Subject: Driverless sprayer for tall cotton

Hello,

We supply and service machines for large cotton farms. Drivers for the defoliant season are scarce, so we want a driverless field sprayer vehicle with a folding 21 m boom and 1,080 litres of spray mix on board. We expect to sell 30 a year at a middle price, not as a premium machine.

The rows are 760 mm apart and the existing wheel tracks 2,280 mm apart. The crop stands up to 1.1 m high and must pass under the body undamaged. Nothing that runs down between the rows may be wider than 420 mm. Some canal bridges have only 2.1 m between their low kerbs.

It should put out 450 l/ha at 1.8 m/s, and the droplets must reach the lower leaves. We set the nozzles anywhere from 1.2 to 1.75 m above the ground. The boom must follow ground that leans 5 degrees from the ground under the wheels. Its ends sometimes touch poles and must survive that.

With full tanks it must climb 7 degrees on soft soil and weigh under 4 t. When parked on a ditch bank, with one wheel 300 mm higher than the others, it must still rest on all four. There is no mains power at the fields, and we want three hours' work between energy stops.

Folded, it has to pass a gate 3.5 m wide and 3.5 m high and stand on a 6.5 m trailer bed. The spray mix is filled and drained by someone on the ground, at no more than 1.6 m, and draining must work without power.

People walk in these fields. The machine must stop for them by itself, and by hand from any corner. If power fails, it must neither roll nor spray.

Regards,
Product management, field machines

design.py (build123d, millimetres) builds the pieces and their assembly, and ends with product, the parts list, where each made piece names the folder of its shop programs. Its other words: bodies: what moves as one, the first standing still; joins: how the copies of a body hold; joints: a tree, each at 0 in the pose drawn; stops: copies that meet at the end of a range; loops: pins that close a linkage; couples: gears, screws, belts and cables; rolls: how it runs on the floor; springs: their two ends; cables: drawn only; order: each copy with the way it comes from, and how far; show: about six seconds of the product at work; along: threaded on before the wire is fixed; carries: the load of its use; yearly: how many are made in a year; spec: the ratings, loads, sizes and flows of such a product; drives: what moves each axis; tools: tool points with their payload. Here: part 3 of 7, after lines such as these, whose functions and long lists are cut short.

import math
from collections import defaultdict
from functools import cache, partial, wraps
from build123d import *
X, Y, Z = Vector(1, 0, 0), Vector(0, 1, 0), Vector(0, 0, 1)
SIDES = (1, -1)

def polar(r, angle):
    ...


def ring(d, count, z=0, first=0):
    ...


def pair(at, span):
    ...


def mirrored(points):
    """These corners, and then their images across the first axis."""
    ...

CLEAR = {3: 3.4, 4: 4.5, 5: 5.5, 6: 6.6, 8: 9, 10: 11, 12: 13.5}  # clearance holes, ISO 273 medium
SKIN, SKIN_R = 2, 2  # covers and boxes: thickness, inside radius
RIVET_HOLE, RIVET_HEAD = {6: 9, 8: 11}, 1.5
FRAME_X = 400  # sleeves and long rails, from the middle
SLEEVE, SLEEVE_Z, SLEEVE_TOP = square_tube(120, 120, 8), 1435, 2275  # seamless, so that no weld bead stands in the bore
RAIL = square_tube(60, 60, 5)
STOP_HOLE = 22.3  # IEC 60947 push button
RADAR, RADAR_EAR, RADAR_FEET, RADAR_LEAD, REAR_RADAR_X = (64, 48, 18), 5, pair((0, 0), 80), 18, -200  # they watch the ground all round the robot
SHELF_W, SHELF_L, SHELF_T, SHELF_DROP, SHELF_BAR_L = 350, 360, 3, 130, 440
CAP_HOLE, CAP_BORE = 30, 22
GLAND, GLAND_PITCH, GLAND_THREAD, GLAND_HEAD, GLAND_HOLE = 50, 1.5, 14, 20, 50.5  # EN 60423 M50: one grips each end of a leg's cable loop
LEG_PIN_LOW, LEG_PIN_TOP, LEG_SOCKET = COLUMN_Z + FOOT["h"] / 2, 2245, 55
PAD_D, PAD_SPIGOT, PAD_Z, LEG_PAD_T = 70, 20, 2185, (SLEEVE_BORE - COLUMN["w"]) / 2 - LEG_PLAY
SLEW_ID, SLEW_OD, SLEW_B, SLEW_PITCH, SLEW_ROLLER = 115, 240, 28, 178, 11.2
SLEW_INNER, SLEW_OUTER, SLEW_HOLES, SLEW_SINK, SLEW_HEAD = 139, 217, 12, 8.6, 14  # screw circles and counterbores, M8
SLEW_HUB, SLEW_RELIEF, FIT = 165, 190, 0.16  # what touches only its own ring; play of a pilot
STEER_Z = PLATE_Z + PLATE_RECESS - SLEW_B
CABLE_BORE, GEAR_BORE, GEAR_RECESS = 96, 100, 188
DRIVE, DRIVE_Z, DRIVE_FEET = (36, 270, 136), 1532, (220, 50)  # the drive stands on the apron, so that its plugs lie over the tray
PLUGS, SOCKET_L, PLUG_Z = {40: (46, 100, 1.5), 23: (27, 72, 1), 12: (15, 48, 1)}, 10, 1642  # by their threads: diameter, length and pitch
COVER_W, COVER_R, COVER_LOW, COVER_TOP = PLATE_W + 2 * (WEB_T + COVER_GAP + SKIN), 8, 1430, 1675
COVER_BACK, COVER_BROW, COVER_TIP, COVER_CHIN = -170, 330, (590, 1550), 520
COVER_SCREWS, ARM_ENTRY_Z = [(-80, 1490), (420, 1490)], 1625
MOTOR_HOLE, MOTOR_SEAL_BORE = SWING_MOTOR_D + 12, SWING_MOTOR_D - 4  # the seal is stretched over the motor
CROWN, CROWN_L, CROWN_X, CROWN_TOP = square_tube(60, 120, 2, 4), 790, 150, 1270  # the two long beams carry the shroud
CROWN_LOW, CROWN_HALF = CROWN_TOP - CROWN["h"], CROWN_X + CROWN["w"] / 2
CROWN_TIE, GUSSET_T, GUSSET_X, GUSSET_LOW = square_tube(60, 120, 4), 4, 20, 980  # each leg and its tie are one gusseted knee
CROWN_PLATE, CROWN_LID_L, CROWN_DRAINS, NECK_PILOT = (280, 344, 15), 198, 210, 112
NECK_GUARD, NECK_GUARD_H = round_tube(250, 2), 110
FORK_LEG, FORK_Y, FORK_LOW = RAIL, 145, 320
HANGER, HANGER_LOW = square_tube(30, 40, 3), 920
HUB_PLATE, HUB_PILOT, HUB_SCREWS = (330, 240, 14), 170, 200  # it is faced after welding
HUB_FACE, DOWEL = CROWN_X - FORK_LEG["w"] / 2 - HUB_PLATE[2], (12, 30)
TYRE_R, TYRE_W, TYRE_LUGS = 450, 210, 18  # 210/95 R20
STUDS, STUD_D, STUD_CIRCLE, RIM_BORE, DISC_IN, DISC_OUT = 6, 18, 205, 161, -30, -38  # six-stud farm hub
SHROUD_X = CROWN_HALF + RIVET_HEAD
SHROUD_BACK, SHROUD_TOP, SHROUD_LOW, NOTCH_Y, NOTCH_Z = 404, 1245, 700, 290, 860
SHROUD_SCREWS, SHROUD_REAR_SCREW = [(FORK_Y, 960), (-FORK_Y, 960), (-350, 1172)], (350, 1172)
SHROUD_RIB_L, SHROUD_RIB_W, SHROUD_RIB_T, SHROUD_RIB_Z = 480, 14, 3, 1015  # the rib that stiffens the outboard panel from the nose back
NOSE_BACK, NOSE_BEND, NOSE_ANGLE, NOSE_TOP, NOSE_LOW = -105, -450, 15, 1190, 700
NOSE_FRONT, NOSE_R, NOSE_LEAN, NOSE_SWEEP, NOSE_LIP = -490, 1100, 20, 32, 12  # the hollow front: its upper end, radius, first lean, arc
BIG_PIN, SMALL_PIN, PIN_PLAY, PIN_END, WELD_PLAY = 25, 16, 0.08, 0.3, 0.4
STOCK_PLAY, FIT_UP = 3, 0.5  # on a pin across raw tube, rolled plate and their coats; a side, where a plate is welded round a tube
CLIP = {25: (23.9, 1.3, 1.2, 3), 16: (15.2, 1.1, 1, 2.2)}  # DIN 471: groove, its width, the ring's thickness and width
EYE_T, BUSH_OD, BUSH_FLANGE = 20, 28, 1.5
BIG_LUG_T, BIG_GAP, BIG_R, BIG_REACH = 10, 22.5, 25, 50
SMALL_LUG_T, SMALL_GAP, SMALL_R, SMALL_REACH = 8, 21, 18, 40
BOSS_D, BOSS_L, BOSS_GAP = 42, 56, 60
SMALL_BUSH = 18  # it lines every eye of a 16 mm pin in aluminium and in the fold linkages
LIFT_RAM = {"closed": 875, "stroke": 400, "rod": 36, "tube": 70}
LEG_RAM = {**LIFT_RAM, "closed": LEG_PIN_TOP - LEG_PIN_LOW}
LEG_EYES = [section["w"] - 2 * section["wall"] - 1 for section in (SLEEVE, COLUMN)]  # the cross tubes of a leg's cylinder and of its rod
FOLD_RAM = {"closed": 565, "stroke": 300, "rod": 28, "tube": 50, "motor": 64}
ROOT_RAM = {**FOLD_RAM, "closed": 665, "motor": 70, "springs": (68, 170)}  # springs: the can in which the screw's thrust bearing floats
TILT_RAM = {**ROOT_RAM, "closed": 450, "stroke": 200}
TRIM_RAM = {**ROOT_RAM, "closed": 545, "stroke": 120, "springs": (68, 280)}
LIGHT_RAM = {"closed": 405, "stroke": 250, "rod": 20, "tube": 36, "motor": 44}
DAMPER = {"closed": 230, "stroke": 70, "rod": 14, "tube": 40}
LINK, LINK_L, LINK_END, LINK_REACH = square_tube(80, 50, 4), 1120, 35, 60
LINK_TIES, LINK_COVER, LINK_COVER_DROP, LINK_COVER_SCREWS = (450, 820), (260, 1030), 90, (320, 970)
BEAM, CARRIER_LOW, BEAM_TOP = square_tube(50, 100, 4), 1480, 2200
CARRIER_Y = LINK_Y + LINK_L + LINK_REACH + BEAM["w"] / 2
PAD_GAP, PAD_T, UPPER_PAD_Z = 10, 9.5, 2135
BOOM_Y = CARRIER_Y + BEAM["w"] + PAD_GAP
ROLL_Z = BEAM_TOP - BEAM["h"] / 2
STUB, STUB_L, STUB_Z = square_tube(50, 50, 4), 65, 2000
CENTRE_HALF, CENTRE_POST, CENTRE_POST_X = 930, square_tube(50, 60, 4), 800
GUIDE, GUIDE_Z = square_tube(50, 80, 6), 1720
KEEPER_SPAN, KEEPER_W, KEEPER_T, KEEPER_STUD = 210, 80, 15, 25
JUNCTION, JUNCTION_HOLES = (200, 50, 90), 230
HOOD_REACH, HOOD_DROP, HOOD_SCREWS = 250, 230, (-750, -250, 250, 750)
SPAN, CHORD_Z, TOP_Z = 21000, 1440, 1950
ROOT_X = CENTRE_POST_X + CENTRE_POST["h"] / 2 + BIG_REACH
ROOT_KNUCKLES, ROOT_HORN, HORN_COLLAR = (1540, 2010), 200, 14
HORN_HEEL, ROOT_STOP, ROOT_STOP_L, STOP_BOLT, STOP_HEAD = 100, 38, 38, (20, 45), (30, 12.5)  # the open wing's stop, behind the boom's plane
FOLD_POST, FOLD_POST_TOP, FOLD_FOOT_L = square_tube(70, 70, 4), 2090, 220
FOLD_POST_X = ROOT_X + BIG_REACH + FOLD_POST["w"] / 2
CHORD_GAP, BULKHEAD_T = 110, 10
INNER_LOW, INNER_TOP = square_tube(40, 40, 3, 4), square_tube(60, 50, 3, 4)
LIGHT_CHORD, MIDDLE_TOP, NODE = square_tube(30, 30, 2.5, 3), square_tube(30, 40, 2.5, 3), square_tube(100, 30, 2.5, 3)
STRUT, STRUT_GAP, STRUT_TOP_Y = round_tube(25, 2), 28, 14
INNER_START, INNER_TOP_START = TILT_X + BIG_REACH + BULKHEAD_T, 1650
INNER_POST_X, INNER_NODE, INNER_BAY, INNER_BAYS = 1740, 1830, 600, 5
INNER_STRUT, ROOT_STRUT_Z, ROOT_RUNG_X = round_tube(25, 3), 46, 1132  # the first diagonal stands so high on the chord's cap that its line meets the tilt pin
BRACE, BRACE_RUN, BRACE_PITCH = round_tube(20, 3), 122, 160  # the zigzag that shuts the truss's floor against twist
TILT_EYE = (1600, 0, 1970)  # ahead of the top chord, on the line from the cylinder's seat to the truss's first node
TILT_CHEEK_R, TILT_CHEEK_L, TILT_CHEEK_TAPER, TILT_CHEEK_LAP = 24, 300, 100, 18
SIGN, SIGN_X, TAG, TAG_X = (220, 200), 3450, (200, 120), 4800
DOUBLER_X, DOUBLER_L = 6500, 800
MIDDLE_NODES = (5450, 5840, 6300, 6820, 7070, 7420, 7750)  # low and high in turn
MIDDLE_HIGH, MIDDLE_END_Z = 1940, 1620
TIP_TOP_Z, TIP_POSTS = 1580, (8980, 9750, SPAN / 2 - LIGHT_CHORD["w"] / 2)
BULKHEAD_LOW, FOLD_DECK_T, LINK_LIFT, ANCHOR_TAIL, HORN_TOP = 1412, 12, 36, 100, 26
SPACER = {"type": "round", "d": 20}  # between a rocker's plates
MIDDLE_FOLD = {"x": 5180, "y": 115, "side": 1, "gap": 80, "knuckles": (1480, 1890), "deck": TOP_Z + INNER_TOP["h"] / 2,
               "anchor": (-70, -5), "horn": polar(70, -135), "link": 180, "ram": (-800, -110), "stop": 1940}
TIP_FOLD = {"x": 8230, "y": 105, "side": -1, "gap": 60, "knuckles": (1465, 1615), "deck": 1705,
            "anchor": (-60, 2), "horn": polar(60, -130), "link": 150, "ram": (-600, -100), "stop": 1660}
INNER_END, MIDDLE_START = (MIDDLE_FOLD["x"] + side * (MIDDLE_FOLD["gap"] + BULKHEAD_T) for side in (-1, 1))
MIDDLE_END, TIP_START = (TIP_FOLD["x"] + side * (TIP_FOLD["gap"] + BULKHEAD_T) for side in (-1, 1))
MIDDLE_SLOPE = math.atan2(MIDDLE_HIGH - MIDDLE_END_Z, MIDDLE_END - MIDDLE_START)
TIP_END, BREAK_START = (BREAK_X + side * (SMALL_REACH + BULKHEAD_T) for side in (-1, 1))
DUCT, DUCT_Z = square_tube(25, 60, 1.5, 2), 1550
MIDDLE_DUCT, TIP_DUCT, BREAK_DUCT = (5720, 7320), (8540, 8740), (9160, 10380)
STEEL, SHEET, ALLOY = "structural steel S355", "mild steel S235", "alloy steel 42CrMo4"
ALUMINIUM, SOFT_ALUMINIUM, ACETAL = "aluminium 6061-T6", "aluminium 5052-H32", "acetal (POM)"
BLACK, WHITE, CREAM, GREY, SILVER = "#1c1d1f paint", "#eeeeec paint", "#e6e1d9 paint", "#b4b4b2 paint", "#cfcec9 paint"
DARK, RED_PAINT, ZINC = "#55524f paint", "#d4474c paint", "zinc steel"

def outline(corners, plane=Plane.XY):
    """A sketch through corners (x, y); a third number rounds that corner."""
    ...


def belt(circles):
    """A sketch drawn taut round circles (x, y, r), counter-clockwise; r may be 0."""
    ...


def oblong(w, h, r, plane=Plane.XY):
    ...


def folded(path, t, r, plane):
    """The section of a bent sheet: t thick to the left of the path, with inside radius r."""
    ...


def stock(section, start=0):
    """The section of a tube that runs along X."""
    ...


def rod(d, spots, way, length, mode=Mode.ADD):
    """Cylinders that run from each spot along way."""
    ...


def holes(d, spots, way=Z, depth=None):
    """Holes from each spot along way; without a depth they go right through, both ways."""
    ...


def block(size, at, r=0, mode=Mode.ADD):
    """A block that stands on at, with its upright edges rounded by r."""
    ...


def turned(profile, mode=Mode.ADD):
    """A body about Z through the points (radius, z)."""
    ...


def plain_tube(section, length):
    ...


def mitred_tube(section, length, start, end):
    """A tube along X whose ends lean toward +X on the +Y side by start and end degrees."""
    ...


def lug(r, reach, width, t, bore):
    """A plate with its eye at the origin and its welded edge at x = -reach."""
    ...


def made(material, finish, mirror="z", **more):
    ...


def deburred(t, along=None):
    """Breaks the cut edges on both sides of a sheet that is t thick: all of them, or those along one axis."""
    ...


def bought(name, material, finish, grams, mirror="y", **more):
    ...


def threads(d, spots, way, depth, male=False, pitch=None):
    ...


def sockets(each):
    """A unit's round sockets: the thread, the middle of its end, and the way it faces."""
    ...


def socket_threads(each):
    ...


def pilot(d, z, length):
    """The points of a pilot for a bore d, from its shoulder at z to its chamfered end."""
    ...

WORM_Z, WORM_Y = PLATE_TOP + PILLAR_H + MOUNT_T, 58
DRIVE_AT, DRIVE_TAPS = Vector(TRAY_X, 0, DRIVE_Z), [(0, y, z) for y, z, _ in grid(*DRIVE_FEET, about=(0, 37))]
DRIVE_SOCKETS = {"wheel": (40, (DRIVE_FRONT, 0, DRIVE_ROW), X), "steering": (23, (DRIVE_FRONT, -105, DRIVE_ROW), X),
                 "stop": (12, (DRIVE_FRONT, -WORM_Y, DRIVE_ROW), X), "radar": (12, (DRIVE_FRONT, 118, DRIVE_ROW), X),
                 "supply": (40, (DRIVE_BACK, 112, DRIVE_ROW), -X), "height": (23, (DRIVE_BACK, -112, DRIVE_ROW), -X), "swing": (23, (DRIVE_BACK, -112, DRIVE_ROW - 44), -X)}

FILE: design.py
@bought("four-axis CAN servo drive 96 V, 130 A peak, with brake outputs, safe torque off and two sockets in the stop circuit, IP67", "aluminium", "black anodised aluminium", 2600,
        threads=threads(5, DRIVE_TAPS, -X, 12) + socket_threads(DRIVE_SOCKETS.values()))
def make_leg_drive():
    with BuildPart() as drive:
        block(DRIVE, (-DRIVE[0] / 2, 0, 0), 2)
        with Locations((-DRIVE[0] - 5, 0, DRIVE[2] / 2)), GridLocations(0, 16, 1, 11):
            Box(10, 3, DRIVE[2] - 10)
        sockets(DRIVE_SOCKETS.values())
        holes(5, DRIVE_TAPS, -X, 12)
    return drive.part


def cable_plug(d):
    """From its socket's end: coupling nut, shell and gland."""
    r, end = PLUGS[d][0] / 2, PLUGS[d][1] - SOCKET_L
    with BuildPart() as plug:  # without its contacts and knurl
        turned([(0, 0), (d / 2, 0), (d / 2, -SOCKET_L), (r, -SOCKET_L), (r, 0.25 * end), (0.9 * r, 0.28 * end), (0.9 * r, 0.75 * end), (0.8 * r, 0.78 * end), (0.8 * r, end, 2), (0, end)])
    return plug.part


plug_thread = lambda d: threads(d, [(0, 0, 0)], -Z, SOCKET_L, pitch=PLUGS[d][2])


@bought("circular power connector plug M40, contacts for 25 mm2 and signals, gland for 25 mm cable, IP67", "brass", "nickel-plated brass", 380, threads=plug_thread(40))
def make_power_plug():
    return cable_plug(40)


@bought("circular hybrid connector plug M23, 30 A, with brake and encoder contacts, IP67", "brass", "nickel-plated brass", 120, threads=plug_thread(23))
def make_servo_plug():
    return cable_plug(23)


@bought("circular connector plug M12, 8 pins, IP67", "PA6", "black plastic", 20, threads=plug_thread(12))
def make_signal_plug():
    return cable_plug(12)


COVER_SHOULDER = COVER_TOP - COVER_R - SKIN - 2
COVER_NOSE = [(COVER_CHIN, COVER_LOW), COVER_TIP, (COVER_BROW, COVER_TOP)]
lowered = lambda points: [(p[0], p[1] - COVER_LOW, *p[2:]) for p in points]
NOSE_SLOPE = Vector(COVER_BROW - COVER_TIP[0], 0, COVER_TOP - COVER_TIP[1]).normalized()
ARM_STOP, NOSE_UP = Vector(COVER_TIP[0], -WORM_Y, COVER_TIP[1]) + NOSE_SLOPE * 120, Y.cross(NOSE_SLOPE)  # a stop button at each corner of the robot
CHIN = Plane(((COVER_CHIN + COVER_TIP[0]) / 2, 0, (COVER_LOW + COVER_TIP[1]) / 2), x_dir=Y, z_dir=(COVER_TIP[1] - COVER_LOW, 0, COVER_CHIN - COVER_TIP[0]))  # a radar looks out and down from it


@made(SOFT_ALUMINIUM, WHITE, "y")
@deburred(SKIN)
def make_arm_cover():
    half, high = COVER_W / 2, COVER_TOP - COVER_LOW
    step = COVER_BROW + (COVER_TOP - COVER_SHOULDER) * (COVER_TIP[0] - COVER_BROW) / (COVER_TOP - COVER_TIP[1])
    with BuildPart() as cover:
        extrude(folded([(half, 0), (half, high), (-half, high), (-half, 0)], SKIN, COVER_R, Plane.YZ.offset(COVER_BACK)), COVER_TIP[0] - COVER_BACK, dir=X)
        side = [(COVER_BACK, COVER_LOW), COVER_NOSE[0], (*COVER_TIP, COVER_R + SKIN), (step, COVER_SHOULDER), (COVER_BROW, COVER_SHOULDER), COVER_NOSE[2], (COVER_BACK, COVER_TOP)]
        extrude(outline(lowered(side), Plane.XZ), half, both=True, mode=Mode.INTERSECT)
        holes(MOTOR_HOLE, [(0, 0)])
        holes(CLEAR[6], [(x, 0, z) for x, z in lowered(COVER_SCREWS)], Y)
    return cover.part


@made(SOFT_ALUMINIUM, WHITE, "y")
@deburred(SKIN)
def make_arm_nose():
    brow = Vector(COVER_NOSE[2]) + (Vector(COVER_TIP) - Vector(COVER_NOSE[2])).normalized() * 1.2
    with BuildPart() as nose:
        extrude(folded(lowered([*COVER_NOSE[:2], (brow.X, brow.Y)]), SKIN, COVER_R, Plane.XZ), COVER_W / 2 - SKIN, both=True)
        holes(STOP_HOLE, [ARM_STOP - Z * COVER_LOW], -NOSE_UP, 2 * SKIN)
        for d, spots in ((CLEAR[6], RADAR_FEET), (RADAR_LEAD, [(0, 0, 0)])):
            holes(d, [CHIN.from_local_coords(spot) - Z * COVER_LOW for spot in spots], -CHIN.z_dir, 2 * SKIN)
    return nose.part


@made(SOFT_ALUMINIUM, WHITE)
@deburred(SKIN)
def make_arm_back():
    half, high = COVER_W / 2 - SKIN, COVER_TOP - COVER_LOW - SKIN
    with BuildPart() as back:
        extrude(outline([(-half, 0), (half, 0), (half, high, COVER_R), (-half, high, COVER_R)]), SKIN / 2, both=True)
        holes(GLAND_HOLE, [(0, ARM_ENTRY_Z - COVER_LOW)])
    return back.part


# ---------------------------------------------------------------- Leg: fork and wheel

NECK_Z = CROWN_TOP + CROWN_PLATE[2]
NECK_L = STEER_Z - NECK_Z
NECK_PROFILE = [(CABLE_BORE / 2 + 2, -6), (NECK_PILOT / 2 - 1, -6), (NECK_PILOT / 2 - 0.2, -5.2), (NECK_PILOT / 2 - 0.2, 0), (SLEW_HUB / 2 - 1, 0), (SLEW_HUB / 2, 1), (SLEW_HUB / 2, NECK_L - 1),
                (SLEW_HUB / 2 - 1, NECK_L), *pilot(SLEW_ID, NECK_L, 8), (CABLE_BORE / 2 + 2, NECK_L + 8), (CABLE_BORE / 2, NECK_L + 6), (CABLE_BORE / 2, -4)]


@made(ALUMINIUM, "aluminium", "y")
def make_steering_neck():
    with BuildPart() as neck:
        turned(NECK_PROFILE)
        holes(CLEAR[8], ring(SLEW_INNER, SLEW_HOLES, first=15))
    return neck.part


KNEE_IN, KNEE_OUT = (FORK_Y + side * (FORK_LEG["h"] / 2 + GUSSET_T) for side in (-1, 1))  # the gussets' faces


@made(STEEL, BLACK)
def make_crown_beam():
    with BuildPart() as beam:
        extrude(stock(CROWN, -CROWN_L / 2), CROWN_L)
        y, z = SHROUD_REAR_SCREW
        holes(RIVET_HOLE[6], [(side * y, 0, z - CROWN_LOW - CROWN["h"] / 2) for side in SIDES], -Y, CROWN["w"])
    return beam.part


@made(STEEL, BLACK)
def make_crown_spacer():
    """The inboard beam's length between the two legs."""
    return plain_tube(CROWN, 2 * KNEE_IN)


@made(STEEL, BLACK)
def make_crown_stub():
    """The inboard beam's length beyond a leg; it is drilled through, and so fits either end."""
    y, z = SHROUD_REAR_SCREW
    with BuildPart() as stub:
        extrude(stock(CROWN, KNEE_OUT), CROWN_L / 2 - KNEE_OUT)
        holes(RIVET_HOLE[6], [(y, 0, z - CROWN_LOW - CROWN["h"] / 2)], Y)
    return stub.part


@made(STEEL, BLACK)
def make_crown_tie():
    return plain_tube(CROWN_TIE, 2 * CROWN_X - CROWN["w"])


@made(STEEL, BLACK)
def make_fork_gusset():
    """It lies on the side walls of a leg and its tie, and takes the leg's moment round the corner in its own plane; as (x, z - CROWN_TOP).

    The leg sees 60 MPa under it at rest, and 220 with 5 kN from the side.
    """
    tie, low = -CROWN_TIE["h"], GUSSET_LOW - CROWN_TOP
    with BuildPart() as gusset:
        extrude(outline([(GUSSET_X, 0), (GUSSET_X, tie, 10), (CROWN_HALF - FORK_LEG["w"], low, 10), (CROWN_HALF, low, 10), (CROWN_HALF, 0, 4)]), GUSSET_T / 2, both=True)
    return gusset.part


@made(STEEL, GREY)
@deburred(CROWN_PLATE[2])
def make_crown_plate():
    """Its two ears shut the legs. The neck and the screws' heads bear on bare metal."""
    x, y, ear, notch = CROWN_PLATE[0] / 2, CROWN_PLATE[1] / 2, CROWN_HALF - 3, 2 * FORK_Y - CROWN_PLATE[1] / 2
    with BuildPart() as plate:
        extrude(outline(mirrored([(-x, -y, 8), (ear, -y, 5), (ear, -notch, 5), (x, -notch, 25)])), CROWN_PLATE[2] / 2, both=True)
        holes(NECK_PILOT, [(0, 0)])
        holes(CLEAR[8], pair((0, 0), CROWN_DRAINS))  # the guard drains through these
        holes(CLEAR[8], ring(SLEW_INNER, SLEW_HOLES, first=15))
    return plate.part

@made(SHEET, GREY)
def make_crown_lid():
    half = CROWN_PLATE[0] / 2
    with BuildPart() as lid:
        extrude(outline([(-half, 0), (half, 0), (half, CROWN_LID_L, 25), (-half, CROWN_LID_L, 25)]), SKIN / 2, both=True)
    return lid.part


@made(SHEET, GREY)
def make_neck_guard():
    return plain_tube(NECK_GUARD, NECK_GUARD_H)


@made(SHEET, WHITE)
@deburred(SKIN)
def make_crown_cap():
    with BuildPart() as cap:
        extrude(oblong(2 * CROWN_HALF - 2, CROWN["h"] - 2, 3), SKIN / 2, both=True)
    return cap.part


def shroud_post(section, low, top):
    with BuildPart() as post:
        extrude(stock(section), top - low)
        holes(RIVET_HOLE[6], [(SHROUD_SCREWS[0][1] - low, 0, 0)], Y, section["w"])
    return post.part


@made(STEEL, BLACK)
def make_fork_leg():
    return shroud_post(FORK_LEG, FORK_LOW, CROWN_TOP)


@made(STEEL, BLACK)
def make_shroud_hanger():
    return shroud_post(HANGER, HANGER_LOW, CROWN_LOW)


@made(STEEL, BLACK)
def make_hub_plate():
    """The motor's flange and the screws' hardened washers bear on bare metal, and two dowels take the torque."""
    with BuildPart() as plate:
        extrude(oblong(*HUB_PLATE[:2], 20), HUB_PLATE[2] / 2, both=True)
        holes(HUB_PILOT, [(0, 0)])
        holes(CLEAR[12], ring(HUB_SCREWS, 8, first=22.5))
        holes(DOWEL[0], ring(HUB_SCREWS, 2))
    return plate.part


HUB_UNIT = "wheel hub gear motor 96 V 5 kW, planetary 70:1, 1000 N m continuous, with dowelled flange, taper rollers, cassette seal, wrap guard, spring brake and encoder"
HUB_SOCKET = (40, (0, 80, CROWN_X), Y)


@bought(HUB_UNIT, "cast iron", BLACK, 31000, threads=threads(12, ring(HUB_SCREWS, 8, HUB_FACE, 22.5), -Z, 22) + socket_threads([HUB_SOCKET]))
def make_hub_motor():
    r, back = HUB_PILOT / 2 - 0.1, CROWN_HALF - 6
    with BuildPart() as motor:
        turned([(0, -10), (60, -10), (60, HUB_FACE - 22), (116, HUB_FACE - 22), (116, HUB_FACE), (r, HUB_FACE), (r, HUB_FACE + 15), (r - 3, HUB_FACE + 18), (r - 3, back, 8), (0, back)])
        block((120, 50, 60), (0, 85, CROWN_X - 25), 6, Mode.SUBTRACT)  # its socket lies in a recess
        sockets([HUB_SOCKET])
        holes(12, ring(HUB_SCREWS, 8, first=22.5))
        holes(DOWEL[0], ring(HUB_SCREWS, 2))
    return motor.part


@bought(HUB_UNIT, "cast iron", DARK, 19000, threads=threads(STUD_D, ring(STUD_CIRCLE, STUDS, DISC_IN), -Z, 30, True, 1.5))
def make_hub():
    with BuildPart() as hub:
        turned([(0, -85), (RIM_BORE / 2 - 0.1, -85, 8), (RIM_BORE / 2 - 0.1, DISC_IN), (124, DISC_IN), (124, DISC_IN + 16), (92, DISC_IN + 22), (92, HUB_FACE - 24),
                (60.1, HUB_FACE - 24), (60.1, -10.1), (0, -10.1)])
        rod(STUD_D, ring(STUD_CIRCLE, STUDS, DISC_IN), -Z, 30)
    return hub.part


@bought("wheel nut M18 x 1.5", "steel", ZINC, 31, threads=threads(STUD_D, [(0, 0, 0)], Z, 16, pitch=1.5))
def make_wheel_nut():
    with BuildPart() as nut:
        with BuildSketch():
            RegularPolygon(12, 6, major_radius=False)
            Circle(STUD_D / 2, mode=Mode.SUBTRACT)
        extrude(amount=16)
    return nut.part


WHEEL_UNIT = "farm wheel W7 x 20 with radial row-crop tyre 210/95 R20, 1500 kg at 10 km/h, 1800 kg cyclic"


@bought(WHEEL_UNIT, "steel", DARK, 15000)
def make_rim():
    with BuildPart() as rim:
        turned([*mirrored([(250, -53), (250, -94), (272, -94), (272, -89), (254, -89), (254, -50), (232, -40)]),
                (228, 43), (228, DISC_IN), (RIM_BORE / 2, DISC_IN), (RIM_BORE / 2, DISC_OUT), (228, DISC_OUT), (228, -43)])
        holes(STUD_D + 1, ring(STUD_CIRCLE, STUDS))
    return rim.part


@bought(WHEEL_UNIT, "rubber NR", "black rubber", 24000)
def make_tyre():
    half, carcass = TYRE_W / 2, TYRE_R - 26
    with BuildPart() as bar:
        turned(mirrored([(carcass - 10, -half + 12), (TYRE_R, -half + 12, 14)]))
        extrude(outline([(-30, -12), (2, -12), (96, half), (64, half)], Plane.YZ.offset(carcass - 30)), 70, dir=X, mode=Mode.INTERSECT)
    with BuildPart() as tyre:
        turned(mirrored([(254, -89), (272, -89), (320, -half, 60), (carcass, -half + 4, 24)])
               + mirrored([(254, 70), (320, half - 13, 50), (carcass - 16, half - 17, 14)]))
        with PolarLocations(0, TYRE_LUGS):
            add(bar.part)
        with PolarLocations(0, TYRE_LUGS, 180 / TYRE_LUGS):
            add(bar.part.mirror(Plane.XY))
    return tyre.part


def shroud_side(top_back, top_front):
    """A side of the shroud, as (y, z - SHROUD_LOW)."""
    step = [(NOSE_BACK, top_front), (NOSE_BACK, top_back)] if top_back != top_front else []
    corners = [(SHROUD_BACK + SKIN, SHROUD_LOW), (NOTCH_Y, SHROUD_LOW), (NOTCH_Y, NOTCH_Z, 10), (-CROWN_L / 2, NOTCH_Z), (-CROWN_L / 2, top_front), *step, (SHROUD_BACK + SKIN, top_back)]
    return [(c[0], c[1] - SHROUD_LOW, *c[2:]) for c in corners]


def shroud(side):
    """The outboard panel with the rear wall; side is the way that is outboard."""
    out, back = SHROUD_X + SKIN, SHROUD_BACK + SKIN
    path = [(side * out, -CROWN_L / 2), (side * out, back), (-side * SHROUD_X, back)][::side]
    with BuildPart() as panel:
        extrude(folded(path, SKIN, COVER_R, Plane.XY), SHROUD_TOP - SHROUD_LOW, dir=Z)
        extrude(outline(shroud_side(SHROUD_TOP, SHROUD_TOP), Plane.YZ), out, both=True, mode=Mode.INTERSECT)
        holes(CLEAR[6], [(0, y, z - SHROUD_LOW) for y, z in SHROUD_SCREWS + [SHROUD_REAR_SCREW]], X)
    return panel.part


@made(SOFT_ALUMINIUM, WHITE)
@deburred(SKIN)
def make_left_shroud():
    return shroud(1)


@made(SOFT_ALUMINIUM, WHITE)
@deburred(SKIN)
def make_right_shroud():
    return shroud(-1)


@made(SOFT_ALUMINIUM, WHITE)
@deburred(SKIN)
def make_inner_shroud():
    with BuildPart() as panel:
        extrude(outline(shroud_side(CROWN_LOW - 10, NOSE_TOP)), SKIN / 2, both=True)
        holes(CLEAR[6], [(y, z - SHROUD_LOW) for y, z in SHROUD_SCREWS])
    return panel.part


@made(SOFT_ALUMINIUM, WHITE)
@deburred(SHROUD_RIB_T)
def make_shroud_rib():
    with BuildPart() as rib:
        with BuildSketch():
            SlotOverall(SHROUD_RIB_L, SHROUD_RIB_W)
        extrude(amount=SHROUD_RIB_T / 2, both=True)
    return rib.part


NOSE_X = SHROUD_X + 2 * SKIN
NOSE_CENTRE = (NOSE_FRONT - polar(NOSE_R, NOSE_LEAN)[0], NOSE_TOP - NOSE_LOW + polar(NOSE_R, NOSE_LEAN)[1])
nose_arc = lambda angle, r=NOSE_R: (NOSE_CENTRE[0] + polar(r, -angle)[0], NOSE_CENTRE[1] + polar(r, -angle)[1])
nose_half = lambda y: NOSE_X - (NOSE_BEND - y) * math.tan(math.radians(NOSE_ANGLE))
NOSE_TIP = nose_arc(NOSE_LEAN + NOSE_SWEEP)[0]


def nose_side(side):
    squeeze = math.cos(math.radians(NOSE_ANGLE))
    path = [(side * nose_half(NOSE_TIP), NOSE_TIP), (side * NOSE_X, NOSE_BEND), (side * NOSE_X, NOSE_BACK)][::side]
    face = Plane((side * NOSE_X, NOSE_BEND, 0), x_dir=(side * math.sin(math.radians(NOSE_ANGLE)), squeeze, 0), z_dir=(squeeze, -side * math.sin(math.radians(NOSE_ANGLE)), 0))
    with BuildPart() as panel:
        extrude(folded(path, SKIN, COVER_R, Plane.XY), NOSE_TOP - NOSE_LOW, dir=Z)
        with BuildSketch(face):
            with Locations(((NOSE_CENTRE[0] - NOSE_BEND) / squeeze, NOSE_CENTRE[1])):
                Ellipse(NOSE_R / squeeze, NOSE_R)  # the line on which the rolled front lies
        extrude(amount=2 * SKIN, both=True, mode=Mode.SUBTRACT)
        holes(CLEAR[6], [(0, y, z - NOSE_LOW) for y, z in SHROUD_SCREWS if y < NOSE_BACK], X)
    return panel.part


@made(SOFT_ALUMINIUM, CREAM)
@deburred(SKIN)
def make_left_nose_side():
    return nose_side(1)


@made(SOFT_ALUMINIUM, CREAM)
@deburred(SKIN)
def make_right_nose_side():
    return nose_side(-1)


@made(SOFT_ALUMINIUM, CREAM)
@deburred(SKIN, Axis.X)  # its sides lie in the welds
def make_nose_front():
    radial = lambda angle, r: Plane((0, *nose_arc(angle, r)), x_dir=X, z_dir=(0, *polar(1, -angle - 90)))
    with BuildPart() as front:
        with BuildSketch(radial(NOSE_LEAN, NOSE_R - SKIN / 2)) as section:
            Rectangle(2 * nose_half(NOSE_FRONT), SKIN)
        revolve(section.sketch, Axis((0, *NOSE_CENTRE), -X), NOSE_SWEEP)
        with BuildPart(mode=Mode.INTERSECT):  # it narrows with the sides
            for angle in [NOSE_LEAN - 1 + (NOSE_SWEEP + 2) * k / 6 for k in range(7)]:
                with BuildSketch(radial(angle, NOSE_R)):
                    Rectangle(2 * nose_half(nose_arc(angle)[0]) - 1, 20)
            loft()
        extrude(front.faces().sort_by(Axis.Z)[-1], NOSE_LIP)
    return front.part


# ---------------------------------------------------------------- Pins, bushes and electric cylinders

def pin_profile(d, grip):
    groove, slot = CLIP[d][:2]
    r, head, neck = (d - PIN_PLAY) / 2, d // 6 + 1, -grip - PIN_END
    end = neck - slot - 3
    return [(0, end), (r - 0.8, end), (r, end + 0.8), (r, neck - slot), (groove / 2, neck - slot), (groove / 2, neck), (r, neck), (r, 0),
            (d / 2 + 4, 0), (d / 2 + 4, head - 0.8), (d / 2 + 3.2, head), (0, head)]


def headed_pin(d, grip):
    with BuildPart() as pin:
        turned(pin_profile(d, grip))
    return pin.part


PINS = {"Hinge pin": (BIG_PIN, BIG_GAP + 2 * BIG_LUG_T + WELD_PLAY), "Link pin": (BIG_PIN, BOSS_GAP + 2 * BIG_LUG_T + WELD_PLAY), "Roll pin": (BIG_PIN, BOOM_Y - CARRIER_Y + BOSS_GAP + WELD_PLAY),
        "Leg pin": (BIG_PIN, SLEEVE["w"] + STOCK_PLAY), "Tilt pin": (SMALL_PIN, INNER_TOP["w"] + 2 * SMALL_LUG_T + 1),
        "Cylinder pin": (SMALL_PIN, SMALL_GAP + 2 * SMALL_LUG_T + WELD_PLAY), "Coupler pin": (SMALL_PIN, SMALL_GAP + 4 * SMALL_LUG_T + 1)}


@made(ALLOY, ZINC, "y")
def make_hinge_pin():
    return headed_pin(*PINS["Hinge pin"])


@made(ALLOY, ZINC, "y")
def make_link_pin():
    return headed_pin(*PINS["Link pin"])


@made(ALLOY, ZINC, "y")
def make_roll_pin():
    return headed_pin(*PINS["Roll pin"])


@made(ALLOY, ZINC, "y")
def make_leg_pin():
    return headed_pin(*PINS["Leg pin"])


@made(ALLOY, ZINC, "y")
def make_tilt_pin():
    return headed_pin(*PINS["Tilt pin"])


@made(ALLOY, ZINC, "y")
def make_cylinder_pin():
    return headed_pin(*PINS["Cylinder pin"])


@made(ALLOY, ZINC, "y")
def make_coupler_pin():
    return headed_pin(*PINS["Coupler pin"])


def circlip(d):
    groove, _, t, wide = CLIP[d]
    with BuildPart() as clip:  # without its lugs
        rod(groove + 2 * wide, [(0, 0, 0)], Z, t)
        holes(groove, [(0, 0)])
        block((d / 10, d, t), (0, -d / 2, 0), mode=Mode.SUBTRACT)
    return clip.part


@bought("shaft circlip DIN 471 25 x 1.2, groove 23.9 x 1.3", "spring steel", "blackened spring steel", 1.8, flexible=True)
def make_big_circlip():
    return circlip(BIG_PIN)


@bought("shaft circlip DIN 471 16 x 1, groove 15.2 x 1.1", "spring steel", "blackened spring steel", 0.8, flexible=True)
def make_small_circlip():
    return circlip(SMALL_PIN)


@bought("pack of shim rings DIN 988 25 x 35, made up to suit, 3 mm at nominal sizes", "steel", ZINC, 11)
def make_shim_pack():
    with BuildPart() as shims:
        rod(35, [(0, 0, 0)], Z, STOCK_PLAY)
        holes(BIG_PIN + 0.1, [(0, 0)])
    return shims.part


@bought("flanged composite bush 25 x 28 x 21.5, flange 35", "mild steel strip with sintered bronze and PTFE lining", "tin-plated steel", 24)
def make_bush():
    r = BIG_PIN / 2
    with BuildPart() as bush:
        turned([(r, -EYE_T), (BUSH_OD / 2 - 0.2, -EYE_T), (BUSH_OD / 2, 0.6 - EYE_T), (BUSH_OD / 2, 0), (17.5, 0), (17.5, BUSH_FLANGE), (r, BUSH_FLANGE, 1.3)])
    return bush.part


@bought("composite bush 16 x 18 x 8", "mild steel strip with sintered bronze and PTFE lining", "tin-plated steel", 3.2)
def make_small_bush():
    r = SMALL_PIN / 2
    with BuildPart() as bush:
        turned([(r, -SMALL_LUG_T), (SMALL_BUSH / 2 - 0.2, -SMALL_LUG_T), (SMALL_BUSH / 2, 0.6 - SMALL_LUG_T), (SMALL_BUSH / 2, 0), (r + 0.3, 0), (r, -0.3)])
    return bush.part


def ram_case(ram, pin, eye=EYE_T):
    """The fixed part along X from its eye, whose pin lies along Z; a motor that isn't in line lies at +Y."""
    neck, end = 2 * pin, ram["closed"] - 3.5 * pin
    with BuildPart() as case:
        extrude(belt([(0, 0, 0.9 * pin), (neck, -0.9 * pin, 0), (neck, 0.9 * pin, 0)]), EYE_T / 2, both=True)
        rod(1.8 * pin, [(0, 0, -eye / 2)], Z, eye)
        rod(ram["tube"], [(neck, 0, 0)], X, end - neck)
        if motor := ram.get("motor"):
            extrude(oblong(2 * motor, motor, motor / 2 - 4, Plane((neck, motor / 2, 0), x_dir=Y, z_dir=X)), 0.8 * motor)
            rod(motor - 4, [(neck, motor, 0)], X, 3.4 * motor)
        if springs := ram.get("springs"):
            rod(springs[0], [(neck, 0, 0)], X, springs[1])
        holes(ram["rod"] + 0.1, [(end, 0, 0)], -X, ram["stroke"] + 80)
        holes(pin, [(0, 0)])
    return case.part


def ram_rod(ram, pin, flat, eye=EYE_T):
    """The moving part, along -X from its eye."""
    with BuildPart() as piston:
        rod(ram["rod"], [(0, 0, 0)], -X, 3.5 * pin + ram["stroke"] + 79.9)
        rod(1.8 * pin, [(0, 0, -eye / 2)], Z, eye)
        for z in (eye / 2, -eye / 2 - pin):
            block((2 * flat, 2 * pin, pin), (0, 0, z), mode=Mode.SUBTRACT)
        holes(pin, [(0, 0)])
    return piston.part


LIFT_UNIT = "electric cylinder 96 V 750 W in line, 20 kN, 12 mm/s, stroke 400, self-locking screw, absolute encoder, end switches, IP67, with CAN drive"
LEG_UNIT = "electric cylinder 96 V 1 kW in line, 32 kN, 10 mm/s, stroke 400, self-locking screw, load cell, absolute encoder, end switches, IP67, with cross-tube ends"
# The springs in these three cushion the boom; the rods are drawn where the dead weight holds them
ROOT_UNIT = ("electric linear actuator 24 V, 20 kN, 10 mm/s, stroke 300, self-locking, with damped ring springs preloaded to 18 kN (rigid below that, then 100 N/mm for 40 mm), "
             "CAN drive with force limit, position feedback and end switches, IP67")
TILT_UNIT = "electric linear actuator 24 V, 16 kN, 12 mm/s, stroke 200, self-locking, with safety nut, damped ring springs (500 N/mm, 40 mm), CAN drive, position feedback and end switches, IP67"
TRIM_UNIT = "electric linear actuator 24 V, 20 kN, 8 mm/s, stroke 120, self-locking, with centring springs (80 N/mm, 20 mm each way to buffers), CAN drive, position feedback and end switches, IP67"
# The middle fold gives way rearward when a wing strikes something inboard of its breakaway.
MIDDLE_UNIT = "electric linear actuator 24 V, 7 kN, 15 mm/s, stroke 300, with load brake that slips at 8 kN, CAN drive, position feedback and end switches, IP67"
LIGHT_UNIT = "electric linear actuator 24 V, 4 kN, 15 mm/s, stroke 250, with load brake that slips at 4.5 kN, CAN drive, position feedback and end switches, IP67"
DAMPER_UNIT = "hydraulic damper 2 kN, stroke 70, eye ends 16"


@bought(LIFT_UNIT, "steel", BLACK, 10500, "z")
def make_lift_cylinder():
    return ram_case(LIFT_RAM, BIG_PIN)


@bought(LIFT_UNIT, "steel", "chrome", 3000, "z")
def make_lift_rod():
    return ram_rod(LIFT_RAM, BIG_PIN, 60)


@bought(LEG_UNIT, "steel", BLACK, 12400, "z")
def make_leg_cylinder():
    with BuildPart() as case:
        add(ram_case(LEG_RAM, BIG_PIN, LEG_EYES[0]))
        rod(CAP_BORE, [(-LEG_SOCKET, 0, 0)], X, LEG_SOCKET - 0.7 * BIG_PIN)  # its socket stands out of the sleeve's cap
    return case.part


@bought(LEG_UNIT, "steel", "chrome", 3400, "z")
def make_leg_rod():
    return ram_rod(LEG_RAM, BIG_PIN, 60, LEG_EYES[1])


@bought(ROOT_UNIT, "aluminium", BLACK, 7800, "z")
def make_root_cylinder():
    return ram_case(ROOT_RAM, SMALL_PIN)


@bought(ROOT_UNIT, "stainless steel", "chrome", 1300, "z")
def make_root_rod():
    return ram_rod(ROOT_RAM, SMALL_PIN, 75)


@bought(TILT_UNIT, "aluminium", BLACK, 6500, "z")
def make_tilt_cylinder():
    return ram_case(TILT_RAM, SMALL_PIN)


@bought(TILT_UNIT, "stainless steel", "chrome", 1200, "z")
def make_tilt_rod():
    return ram_rod(TILT_RAM, SMALL_PIN, 30, INNER_TOP["w"] - 1)


@bought(MIDDLE_UNIT, "aluminium", BLACK, 5200, "z")
def make_middle_cylinder():
    return ram_case(FOLD_RAM, SMALL_PIN)


@bought(MIDDLE_UNIT, "stainless steel", "chrome", 1300, "z")
def make_middle_rod():
    return ram_rod(FOLD_RAM, SMALL_PIN, 75)


@bought(TRIM_UNIT, "aluminium", BLACK, 7200, "z")
def make_trim_cylinder():
    return ram_case(TRIM_RAM, SMALL_PIN)


@bought(TRIM_UNIT, "stainless steel", "chrome", 800, "z")
def make_trim_rod():
    return ram_rod(TRIM_RAM, SMALL_PIN, 50)


@bought(LIGHT_UNIT, "aluminium", BLACK, 1900, "z")
def make_light_cylinder():
    return ram_case(LIGHT_RAM, SMALL_PIN)


@bought(LIGHT_UNIT, "stainless steel", "chrome", 500, "z")
def make_light_rod():
    return ram_rod(LIGHT_RAM, SMALL_PIN, 30)


@bought(DAMPER_UNIT, "steel", BLACK, 800, "z")
def make_damper():
    return ram_case(DAMPER, SMALL_PIN)


@bought(DAMPER_UNIT, "steel", "chrome", 250, "z")
def make_damper_rod():
    return ram_rod(DAMPER, SMALL_PIN, 30)


# ---------------------------------------------------------------- Boom lift, carrier and centre frame

@made(STEEL, DARK)
def make_link_lug():
    return lug(BIG_R + 3, LINK_REACH, 90, BIG_LUG_T, BIG_PIN)


@made(STEEL, GREY)
def make_hinge_lug():
    return lug(BIG_R, BIG_REACH, 2 * BIG_R, BIG_LUG_T, BIG_PIN)


@made(STEEL, SILVER)
def make_root_tongue():
    return lug(BIG_R, BIG_REACH, 2 * BIG_R + 6, EYE_T, BUSH_OD)


@made(STEEL, GREY)
def make_cylinder_lug():
    return lug(SMALL_R, SMALL_REACH, 2 * SMALL_R + 2, SMALL_LUG_T, SMALL_PIN)


HORN_Y = polar(ROOT_HORN, 135)[1]


@made(STEEL, GREY)
def make_fold_lug():
    return lug(SMALL_R, HORN_Y - BEAM["w"] / 2, 110, SMALL_LUG_T, SMALL_PIN)


BOSS_PROFILE = [(BUSH_OD / 2 + 0.8, -BOSS_L / 2), (BOSS_D / 2 - 0.9, -BOSS_L / 2), (BOSS_D / 2 - 0.1, 0.8 - BOSS_L / 2), (BOSS_D / 2 - 0.1, BOSS_L / 2 - 0.8), (BOSS_D / 2 - 0.9, BOSS_L / 2),
                (BUSH_OD / 2 + 0.8, BOSS_L / 2), (BUSH_OD / 2, BOSS_L / 2 - 0.8), (BUSH_OD / 2, 0.8 - BOSS_L / 2)]


@made(STEEL, DARK, "y")
def make_boss():
    with BuildPart() as boss:
        turned(BOSS_PROFILE)
    return boss.part


@made(STEEL, DARK)
def make_link_beam():
    with BuildPart() as beam:
        extrude(stock(LINK, -LINK_END), LINK_L + 2 * LINK_END)
        holes(BOSS_D, [(0, 0), (LINK_L, 0)])
        holes(RIVET_HOLE[6], [(x, 0, 0) for x in LINK_COVER_SCREWS], Y, LINK["w"])
    return beam.part


@made(STEEL, DARK)
def make_link_tie():
    return plain_tube(RAIL, 2 * FRAME_X - LINK["h"])


@made(SOFT_ALUMINIUM, WHITE)
@deburred(SKIN)
def make_link_cover():
    half = FRAME_X + LINK["h"] / 2 + 2 * SKIN
    with BuildPart() as cover:
        extrude(folded([(half, -LINK_COVER_DROP), (half, SKIN), (-half, SKIN), (-half, -LINK_COVER_DROP)], SKIN, SKIN_R, Plane.XZ.offset(-LINK_COVER[0])), LINK_COVER[1] - LINK_COVER[0], dir=Y)
        holes(CLEAR[6], [(side * FRAME_X, y) for side in SIDES for y in LINK_COVER_SCREWS])
    return cover.part


@made(STEEL, DARK)
def make_carrier_post():
    return plain_tube(BEAM, BEAM_TOP - CARRIER_LOW)


CARRIER_BEAM_L = 2 * FRAME_X - BEAM["h"]


@made(STEEL, DARK)
def make_carrier_head():
    with BuildPart() as beam:
        extrude(stock(BEAM, -CARRIER_BEAM_L / 2), CARRIER_BEAM_L)
        holes(BOSS_D, [(0, 0, 0)], Y)
    return beam.part


@made(STEEL, DARK)
def make_carrier_tie():
    return plain_tube(BEAM, CARRIER_BEAM_L)


@made(STEEL, DARK)
def make_carrier_stub():
    return plain_tube(STUB, STUB_L)


KEEPER_STUD_L, KEEPER_THREAD = BEAM["w"] + 2 * PAD_GAP, 24
KEEPER_PROFILE = [(0, 0), (KEEPER_STUD / 2 - 1, 0), (KEEPER_STUD / 2, 1), (KEEPER_STUD / 2, KEEPER_STUD_L - 1), (KEEPER_STUD / 2 - 1, KEEPER_STUD_L), (0, KEEPER_STUD_L)]


@made(STEEL, DARK, "y")
def make_keeper_stud():
    with BuildPart() as stud:
        turned(KEEPER_PROFILE)
        holes(10, [(0, 0, KEEPER_STUD_L)], -Z, KEEPER_THREAD)
    return stud.part


@made(STEEL, ZINC)
def make_keeper():
    with BuildPart() as keeper:
        extrude(oblong(KEEPER_SPAN + 44, KEEPER_W, 15), KEEPER_T / 2, both=True)
        holes(CLEAR[10], pair((0, 0), KEEPER_SPAN))
    return keeper.part


@made(STEEL, SILVER)
def make_centre_head():
    with BuildPart() as beam:
        extrude(stock(BEAM, -CENTRE_HALF), 2 * CENTRE_HALF)
        holes(BOSS_D, [(0, 0, 0)], Y)
        holes(RIVET_HOLE[6], [(x, 0, 0) for x in HOOD_SCREWS], Z, BEAM["h"])
        holes(PAD_SPIGOT, [(side * FRAME_X, 0, UPPER_PAD_Z - ROLL_Z) for side in SIDES], -Y, BEAM["w"])
    return beam.part


SILL_TOP, SILL_L = CHORD_Z + STUB["h"] / 2, 2 * CENTRE_POST_X + CENTRE_POST["h"]


@made(STEEL, GREY)
def make_centre_post():
    return plain_tube(CENTRE_POST, BEAM_TOP - BEAM["h"] - SILL_TOP)


@made(STEEL, SILVER)
def make_centre_sill():
    with BuildPart() as sill:
        extrude(stock(STUB, -SILL_L / 2), SILL_L)
        holes(RIVET_HOLE[6], pair((0, 0), JUNCTION_HOLES), Z, STUB["h"])
        holes(RIVET_HOLE[6], [(REAR_RADAR_X + x, 0, 0) for x, *_ in RADAR_FEET], Y, STUB["w"])
    return sill.part


@bought("junction box IP67 with fused terminals: 96 V 80 A, 24 V 50 A and CAN", "aluminium", DARK, 1100)
def make_junction_box():
    with BuildPart() as box:
        block((JUNCTION_HOLES + 20, JUNCTION[1], 4), (0, 0, 0), 6)
        block(JUNCTION, (0, 0, 0), 6)
        holes(CLEAR[6], pair((0, 0), JUNCTION_HOLES))
    return box.part


@made(STEEL, DARK)
def make_centre_guide():
    half = CENTRE_POST_X - CENTRE_POST["h"] / 2
    with BuildPart() as rail:
        extrude(stock(GUIDE, -half), 2 * half)
        holes(PAD_SPIGOT, pair((0, 0), 2 * FRAME_X), Y)
    return rail.part


@made(SOFT_ALUMINIUM, WHITE)
@deburred(SKIN)
def make_centre_hood():
    with BuildPart() as hood:
        extrude(folded([(HOOD_REACH, -HOOD_DROP), (HOOD_REACH, SKIN), (-BEAM["w"] / 2, SKIN)], SKIN, COVER_R, Plane.YZ), CENTRE_HALF, both=True)
        holes(CLEAR[6], [(x, 0) for x in HOOD_SCREWS])
    return hood.part


FOLD_FOOT_TOP = CHORD_Z + FOLD_POST["h"] / 2


@made(STEEL, SILVER)
def make_fold_post():
    return plain_tube(FOLD_POST, FOLD_POST_TOP - FOLD_FOOT_TOP)


@made(STEEL, SILVER)
def make_fold_foot():
    return plain_tube(FOLD_POST, FOLD_FOOT_L)


@made(STEEL, SILVER)
def make_root_horn():
    """About the fold's axis. Its collar lies against two faces of the post, and is welded all round."""
    post, face = FOLD_POST_X - ROOT_X, FOLD_POST["w"] / 2 + HORN_COLLAR
    with BuildPart() as horn:
        extrude(belt([(-HORN_Y, HORN_Y, SMALL_R), (post - face, 0, 0), (post + face, 0, 0), (post + face - 20, face + 10, 20)]), SMALL_LUG_T / 2, both=True)
        block((2 * face, 2 * face, SMALL_LUG_T), (post, 0, -SMALL_LUG_T / 2), HORN_COLLAR)
        extrude(outline([(-HORN_Y - SMALL_R, HORN_HEEL), (0, HORN_HEEL), (-HORN_Y, HORN_Y), (-HORN_Y - SMALL_R, HORN_Y)]), SMALL_LUG_T / 2, both=True)  # the heel that meets the stop
        block((FOLD_POST["w"] + 2 * FIT_UP, FOLD_POST["h"] + 2 * FIT_UP, SMALL_LUG_T), (post + FIT_UP, -FIT_UP, -SMALL_LUG_T / 2), FOLD_POST["r"], Mode.SUBTRACT)
        holes(SMALL_PIN, [(-HORN_Y, HORN_Y)])
    return horn.part


# ---------------------------------------------------------------- Wing trusses

INNER_Y, MIDDLE_Y = (CHORD_GAP + INNER_LOW["w"]) / 2, (CHORD_GAP + LIGHT_CHORD["w"]) / 2
INNER_FLOOR, INNER_ROOF, LIGHT_FLOOR = CHORD_Z + INNER_LOW["h"] / 2, TOP_Z - INNER_TOP["h"] / 2, CHORD_Z + LIGHT_CHORD["h"] / 2


@made(ALUMINIUM, SILVER)
def make_inner_low_chord():
    return plain_tube(INNER_LOW, INNER_END - INNER_START)


@made(ALUMINIUM, SILVER)
def make_inner_top_chord():
    return plain_tube(INNER_TOP, INNER_END - INNER_TOP_START)


def strut(run, rise, roof=0, section=STRUT):
    """A round strut from a level floor to a roof that lies rise above and run ahead, and falls by roof degrees that way."""
    lean = math.degrees(math.atan2(run, rise))
    return mitred_tube(section, math.hypot(run, rise), lean, lean - roof)


@made(ALUMINIUM, SILVER)
def make_inner_diagonal():
    return strut(math.hypot(INNER_BAY - 2 * STRUT_GAP, INNER_Y - STRUT_TOP_Y), INNER_ROOF - INNER_FLOOR, section=INNER_STRUT)


# Foot and head of the first diagonal, on the truss's rear side
ROOT_STRUT_ENDS = Vector(INNER_START, INNER_Y, CHORD_Z + ROOT_STRUT_Z), Vector(INNER_POST_X - 2 * STRUT_GAP, STRUT_TOP_Y, INNER_ROOF)


def root_diagonal(side):
    """Its foot is cut to the upright cap, and its head to the level top chord."""
    span = ROOT_STRUT_ENDS[1] - ROOT_STRUT_ENDS[0]
    along = Vector(span.X, side * span.Y, span.Z).normalized()
    own, spare = Plane((0, 0, 0), x_dir=along, z_dir=Z.cross(along)), 100
    with BuildPart() as tube:
        extrude(stock(INNER_STRUT, -spare), span.length + 2 * spare)
        split(bisect_by=Plane((0, 0, 0), z_dir=own.to_local_coords(X)), keep=Keep.TOP)
        split(bisect_by=Plane((span.length, 0, 0), z_dir=own.to_local_coords(Z)), keep=Keep.BOTTOM)
    return tube.part


@made(ALUMINIUM, SILVER)
def make_root_diagonal_a():
    return root_diagonal(1)


@made(ALUMINIUM, SILVER)
def make_root_diagonal_b():
    return root_diagonal(-1)


@made(ALUMINIUM, SILVER)
def make_floor_brace():
    lean = math.degrees(math.atan2(BRACE_RUN, CHORD_GAP))
    return mitred_tube(BRACE, math.hypot(BRACE_RUN, CHORD_GAP), lean, lean)


@made(ALUMINIUM, SILVER)
def make_inner_post():
    return strut(INNER_Y - STRUT_TOP_Y, INNER_ROOF - INNER_FLOOR)


@made(ALUMINIUM, SILVER)
def make_rung():
    return plain_tube(LIGHT_CHORD, CHORD_GAP)


@made(ALUMINIUM, SILVER)
def make_chord_cap():
    low, top = -BIG_R - 6, ROOT_STRUT_Z + 22
    with BuildPart() as cap:
        extrude(oblong(INNER_LOW["w"] + 6, top - low, 4, Plane((0, (top + low) / 2, 0))), BULKHEAD_T / 2, both=True)
    return cap.part


@made(ALUMINIUM, SILVER)
def make_tilt_tongue():
    """Its welded edge backs both the chord and the first diagonal."""
    with BuildPart() as tongue:
        extrude(belt([(0, 0, BIG_R), (-BIG_REACH, ROOT_STRUT_Z + 16, 0), (-BIG_REACH, -BIG_R, 0)]), EYE_T / 2, both=True)
        holes(BUSH_OD, [(0, 0)])
    return tongue.part


@made(ALUMINIUM, SILVER)
def make_wing_lug():
    return lug(SMALL_R, SMALL_REACH, 2 * SMALL_R + 2, SMALL_LUG_T, SMALL_BUSH)


@made(ALUMINIUM, SILVER)
def make_tilt_cheek():
    """The wing hangs on two of these, welded along the top chord's side walls; 16 kN put 25 MPa into them and 5 into their welds."""
    start, axis = INNER_TOP_START - TILT_EYE[0], TOP_Z - TILT_EYE[2]
    low = axis - TILT_CHEEK_LAP
    with BuildPart() as cheek:
        extrude(belt([(0, 0, TILT_CHEEK_R), (start, low, 0), (TILT_CHEEK_L - TILT_CHEEK_TAPER, low, 0), (TILT_CHEEK_L, axis, 6)]), SMALL_LUG_T / 2, both=True)
        holes(SMALL_BUSH, [(0, 0)])
    return cheek.part


@made(SOFT_ALUMINIUM, "#c9cddb paint")
def make_sign_plate():
    with BuildPart() as plate:
        extrude(oblong(*SIGN, 10), SHELF_T / 2, both=True)
    return plate.part


@made(SOFT_ALUMINIUM, WHITE)
def make_tag_plate():
    with BuildPart() as plate:
        extrude(oblong(*TAG, 10), SHELF_T / 2, both=True)
    return plate.part


def bulkhead(y0, y1, top, window=None):
    """An end plate of a truss, as (y, z - CHORD_Z)."""
    low = BULKHEAD_LOW - CHORD_Z
    with BuildPart() as plate:
        extrude(outline([(y0, low, 6), (y1, low, 6), (y1, top - CHORD_Z, 6), (y0, top - CHORD_Z, 6)]), BULKHEAD_T / 2, both=True)
        if window:
            extrude(oblong(90, window[1] - window[0], 30, Plane((0, sum(window) / 2 - CHORD_Z, 0))), BULKHEAD_T, both=True, mode=Mode.SUBTRACT)
    return plate.part


link_level = lambda fold: fold["deck"] + FOLD_DECK_T + LINK_LIFT


@made(ALUMINIUM, SILVER)
def make_inner_bulkhead():
    return bulkhead(-98, 98, MIDDLE_FOLD["deck"], (1530, 1840))


@made(ALUMINIUM, SILVER)
def make_middle_bulkhead():
    return bulkhead(-90, 93, link_level(MIDDLE_FOLD) + HORN_TOP, (1530, 1840))


@made(ALUMINIUM, SILVER)
def make_middle_end_plate():
    return bulkhead(-88, 88, TIP_FOLD["deck"], (1500, 1575))


@made(ALUMINIUM, SILVER)
def make_tip_bulkhead():
    return bulkhead(-81, 22, link_level(TIP_FOLD) + HORN_TOP)

@made(ALUMINIUM, SILVER)
def make_inner_stiffener():
    return plain_tube(STUB, MIDDLE_FOLD["deck"] - INNER_FLOOR)


@made(ALUMINIUM, SILVER)
def make_middle_stiffener():
    return plain_tube(STUB, link_level(MIDDLE_FOLD) + HORN_TOP - LIGHT_FLOOR)


@made(ALUMINIUM, SILVER)
def make_middle_end_stiffener():
    return plain_tube(STUB, TIP_FOLD["deck"] - LIGHT_FLOOR)


@made(ALUMINIUM, SILVER)
def make_tip_stiffener():
    return plain_tube(STUB, link_level(TIP_FOLD) + HORN_TOP - BULKHEAD_LOW)


@made(ALUMINIUM, SILVER)
def make_middle_low_chord():
    return plain_tube(LIGHT_CHORD, MIDDLE_END - MIDDLE_START)


@made(ALUMINIUM, SILVER)
def make_middle_top_chord():
    slope = math.degrees(MIDDLE_SLOPE)
    return mitred_tube(MIDDLE_TOP, (MIDDLE_END - MIDDLE_START) / math.cos(MIDDLE_SLOPE), -slope, -slope)


@made(ALUMINIUM, GREY)
def make_chord_doubler():
    return mitred_tube(LIGHT_CHORD, DOUBLER_L, 45, -45)


@made(ALUMINIUM, SILVER)
def make_node_rung():
    return plain_tube(NODE, CHORD_GAP)


def middle_strut_ends(k):
    """The foot and the head of the middle truss's diagonal k, as (x, z)."""
    a, b = MIDDLE_NODES[k] + STRUT_GAP, MIDDLE_NODES[k + 1] - STRUT_GAP
    foot, head = (b, a) if k % 2 else (a, b)
    return (foot, LIGHT_FLOOR), (head, MIDDLE_HIGH - (head - MIDDLE_START) * math.tan(MIDDLE_SLOPE) - MIDDLE_TOP["w"] / 2 / math.cos(MIDDLE_SLOPE))


def middle_strut(k):
    foot, head = middle_strut_ends(k)
    return strut(abs(head[0] - foot[0]), head[1] - foot[1], math.copysign(math.degrees(MIDDLE_SLOPE), head[0] - foot[0]))


@made(ALUMINIUM, SILVER)
def make_middle_diagonal_a():
    return middle_strut(0)


@made(ALUMINIUM, SILVER)
def make_middle_diagonal_b():
    return middle_strut(1)


@made(ALUMINIUM, SILVER)
def make_middle_diagonal_c():
    return middle_strut(2)


@made(ALUMINIUM, SILVER)
def make_middle_diagonal_d():
    return middle_strut(3)


@made(ALUMINIUM, SILVER)
def make_middle_diagonal_e():
    return middle_strut(4)


@made(ALUMINIUM, SILVER)
def make_middle_diagonal_f():
    return middle_strut(5)


@made(ALUMINIUM, SILVER)
def make_tip_chord():
    return plain_tube(LIGHT_CHORD, TIP_END - TIP_START)


@made(ALUMINIUM, SILVER)
def make_breakaway_chord():
    return plain_tube(LIGHT_CHORD, SPAN / 2 - BREAK_START)


@made(ALUMINIUM, SILVER)
def make_tip_post():
    return plain_tube(LIGHT_CHORD, TIP_TOP_Z - CHORD_Z - LIGHT_CHORD["h"])


def trunking(span):
    length = span[1] - span[0]
    return bought(f"cable trunking 25 x 60, UV-stable, cut to {length}", "PVC", "black plastic", round(0.34 * length))


@trunking(MIDDLE_DUCT)
def make_middle_trunking():
    return plain_tube(DUCT, MIDDLE_DUCT[1] - MIDDLE_DUCT[0])


@trunking(TIP_DUCT)
def make_tip_trunking():
    return plain_tube(DUCT, TIP_DUCT[1] - TIP_DUCT[0])


@trunking(BREAK_DUCT)
def make_breakaway_trunking():
    return plain_tube(DUCT, BREAK_DUCT[1] - BREAK_DUCT[0])


# ---------------------------------------------------------------- The half-turn folds; each plate is drawn about its hinge

def knuckle(fold, t, bore):
    with BuildPart() as plate:
        extrude(belt([(0, 0, BIG_R), (-fold["gap"], -26, 0), (-fold["gap"], -100, 0)]), t / 2, both=True)
        holes(bore, [(0, 0)])
    return plate.part


def fold_deck(fold):
    back, anchor, middle = fold["ram"][0] - SMALL_REACH - STUB["w"] - 10, fold["anchor"][0] - ANCHOR_TAIL, -fold["y"]
    edge = fold["anchor"][1] + 30
    with BuildPart() as deck:
        extrude(outline([(back, middle - 34, 5), (anchor - 60, middle - 34), (-fold["gap"], middle - 80), (-fold["gap"], -24), (anchor + 24, edge, 5), (anchor - 35, edge, 5),
                         (anchor - 140, middle + 38), (back, middle + 38, 5)]), FOLD_DECK_T / 2, both=True)
    return deck.part


def fold_horn(fold):
    with BuildPart() as horn:
        extrude(belt([(*fold["horn"], SMALL_R), (fold["gap"], -90, 0), (fold["gap"], -30, 0)]), SMALL_LUG_T / 2, both=True)
        holes(SMALL_BUSH, [fold["horn"]])
    return horn.part


def fold_link(fold):
    with BuildPart() as link:
        extrude(belt([(0, 0, SMALL_R), (fold["link"], 0, SMALL_R)]), SMALL_LUG_T / 2, both=True)
        holes(SMALL_BUSH, [(0, 0), (fold["link"], 0)])
    return link.part


@made(ALUMINIUM, SILVER)
def make_middle_lug():
    return knuckle(MIDDLE_FOLD, BIG_LUG_T, BIG_PIN)


@made(ALUMINIUM, SILVER)
def make_middle_tongue():
    return knuckle(MIDDLE_FOLD, EYE_T, BUSH_OD)


@made(ALUMINIUM, SILVER)
def make_middle_deck():
    return fold_deck(MIDDLE_FOLD)


@made(ALUMINIUM, SILVER)
def make_middle_horn():
    return fold_horn(MIDDLE_FOLD)


@made(STEEL, ZINC)
def make_middle_rocker():
    return fold_link(MIDDLE_FOLD)


@made(STEEL, ZINC)
def make_middle_link():
    return fold_link(MIDDLE_FOLD)


@made(ALUMINIUM, SILVER)
def make_tip_lug():
    return knuckle(TIP_FOLD, BIG_LUG_T, BIG_PIN)


@made(ALUMINIUM, SILVER)
def make_tip_tongue():
    return knuckle(TIP_FOLD, EYE_T, BUSH_OD)


@made(ALUMINIUM, SILVER)
def make_tip_deck():
    return fold_deck(TIP_FOLD)


@made(ALUMINIUM, SILVER)
def make_tip_horn():
    return fold_horn(TIP_FOLD)


@made(STEEL, ZINC)
def make_tip_rocker():
    return fold_link(TIP_FOLD)


@made(STEEL, ZINC)
def make_tip_link():
    return fold_link(TIP_FOLD)


@made(STEEL, ZINC)
def make_rocker_spacer():
    with BuildPart() as spacer:
        rod(SPACER["d"], [(-SMALL_GAP / 2, 0, 0)], X, SMALL_GAP)
    return spacer.part


@made(ALUMINIUM, SILVER)
def make_anchor():
    return lug(SMALL_R, ANCHOR_TAIL + STUB["w"] / 2, 64, EYE_T, SMALL_BUSH)


@made(ALUMINIUM, SILVER)
def make_anchor_stub():
    return plain_tube(STUB, LINK_LIFT - EYE_T / 2)


@made(ALUMINIUM, SILVER)
def make_cylinder_stub():
    return plain_tube(STUB, LINK_LIFT + 28)
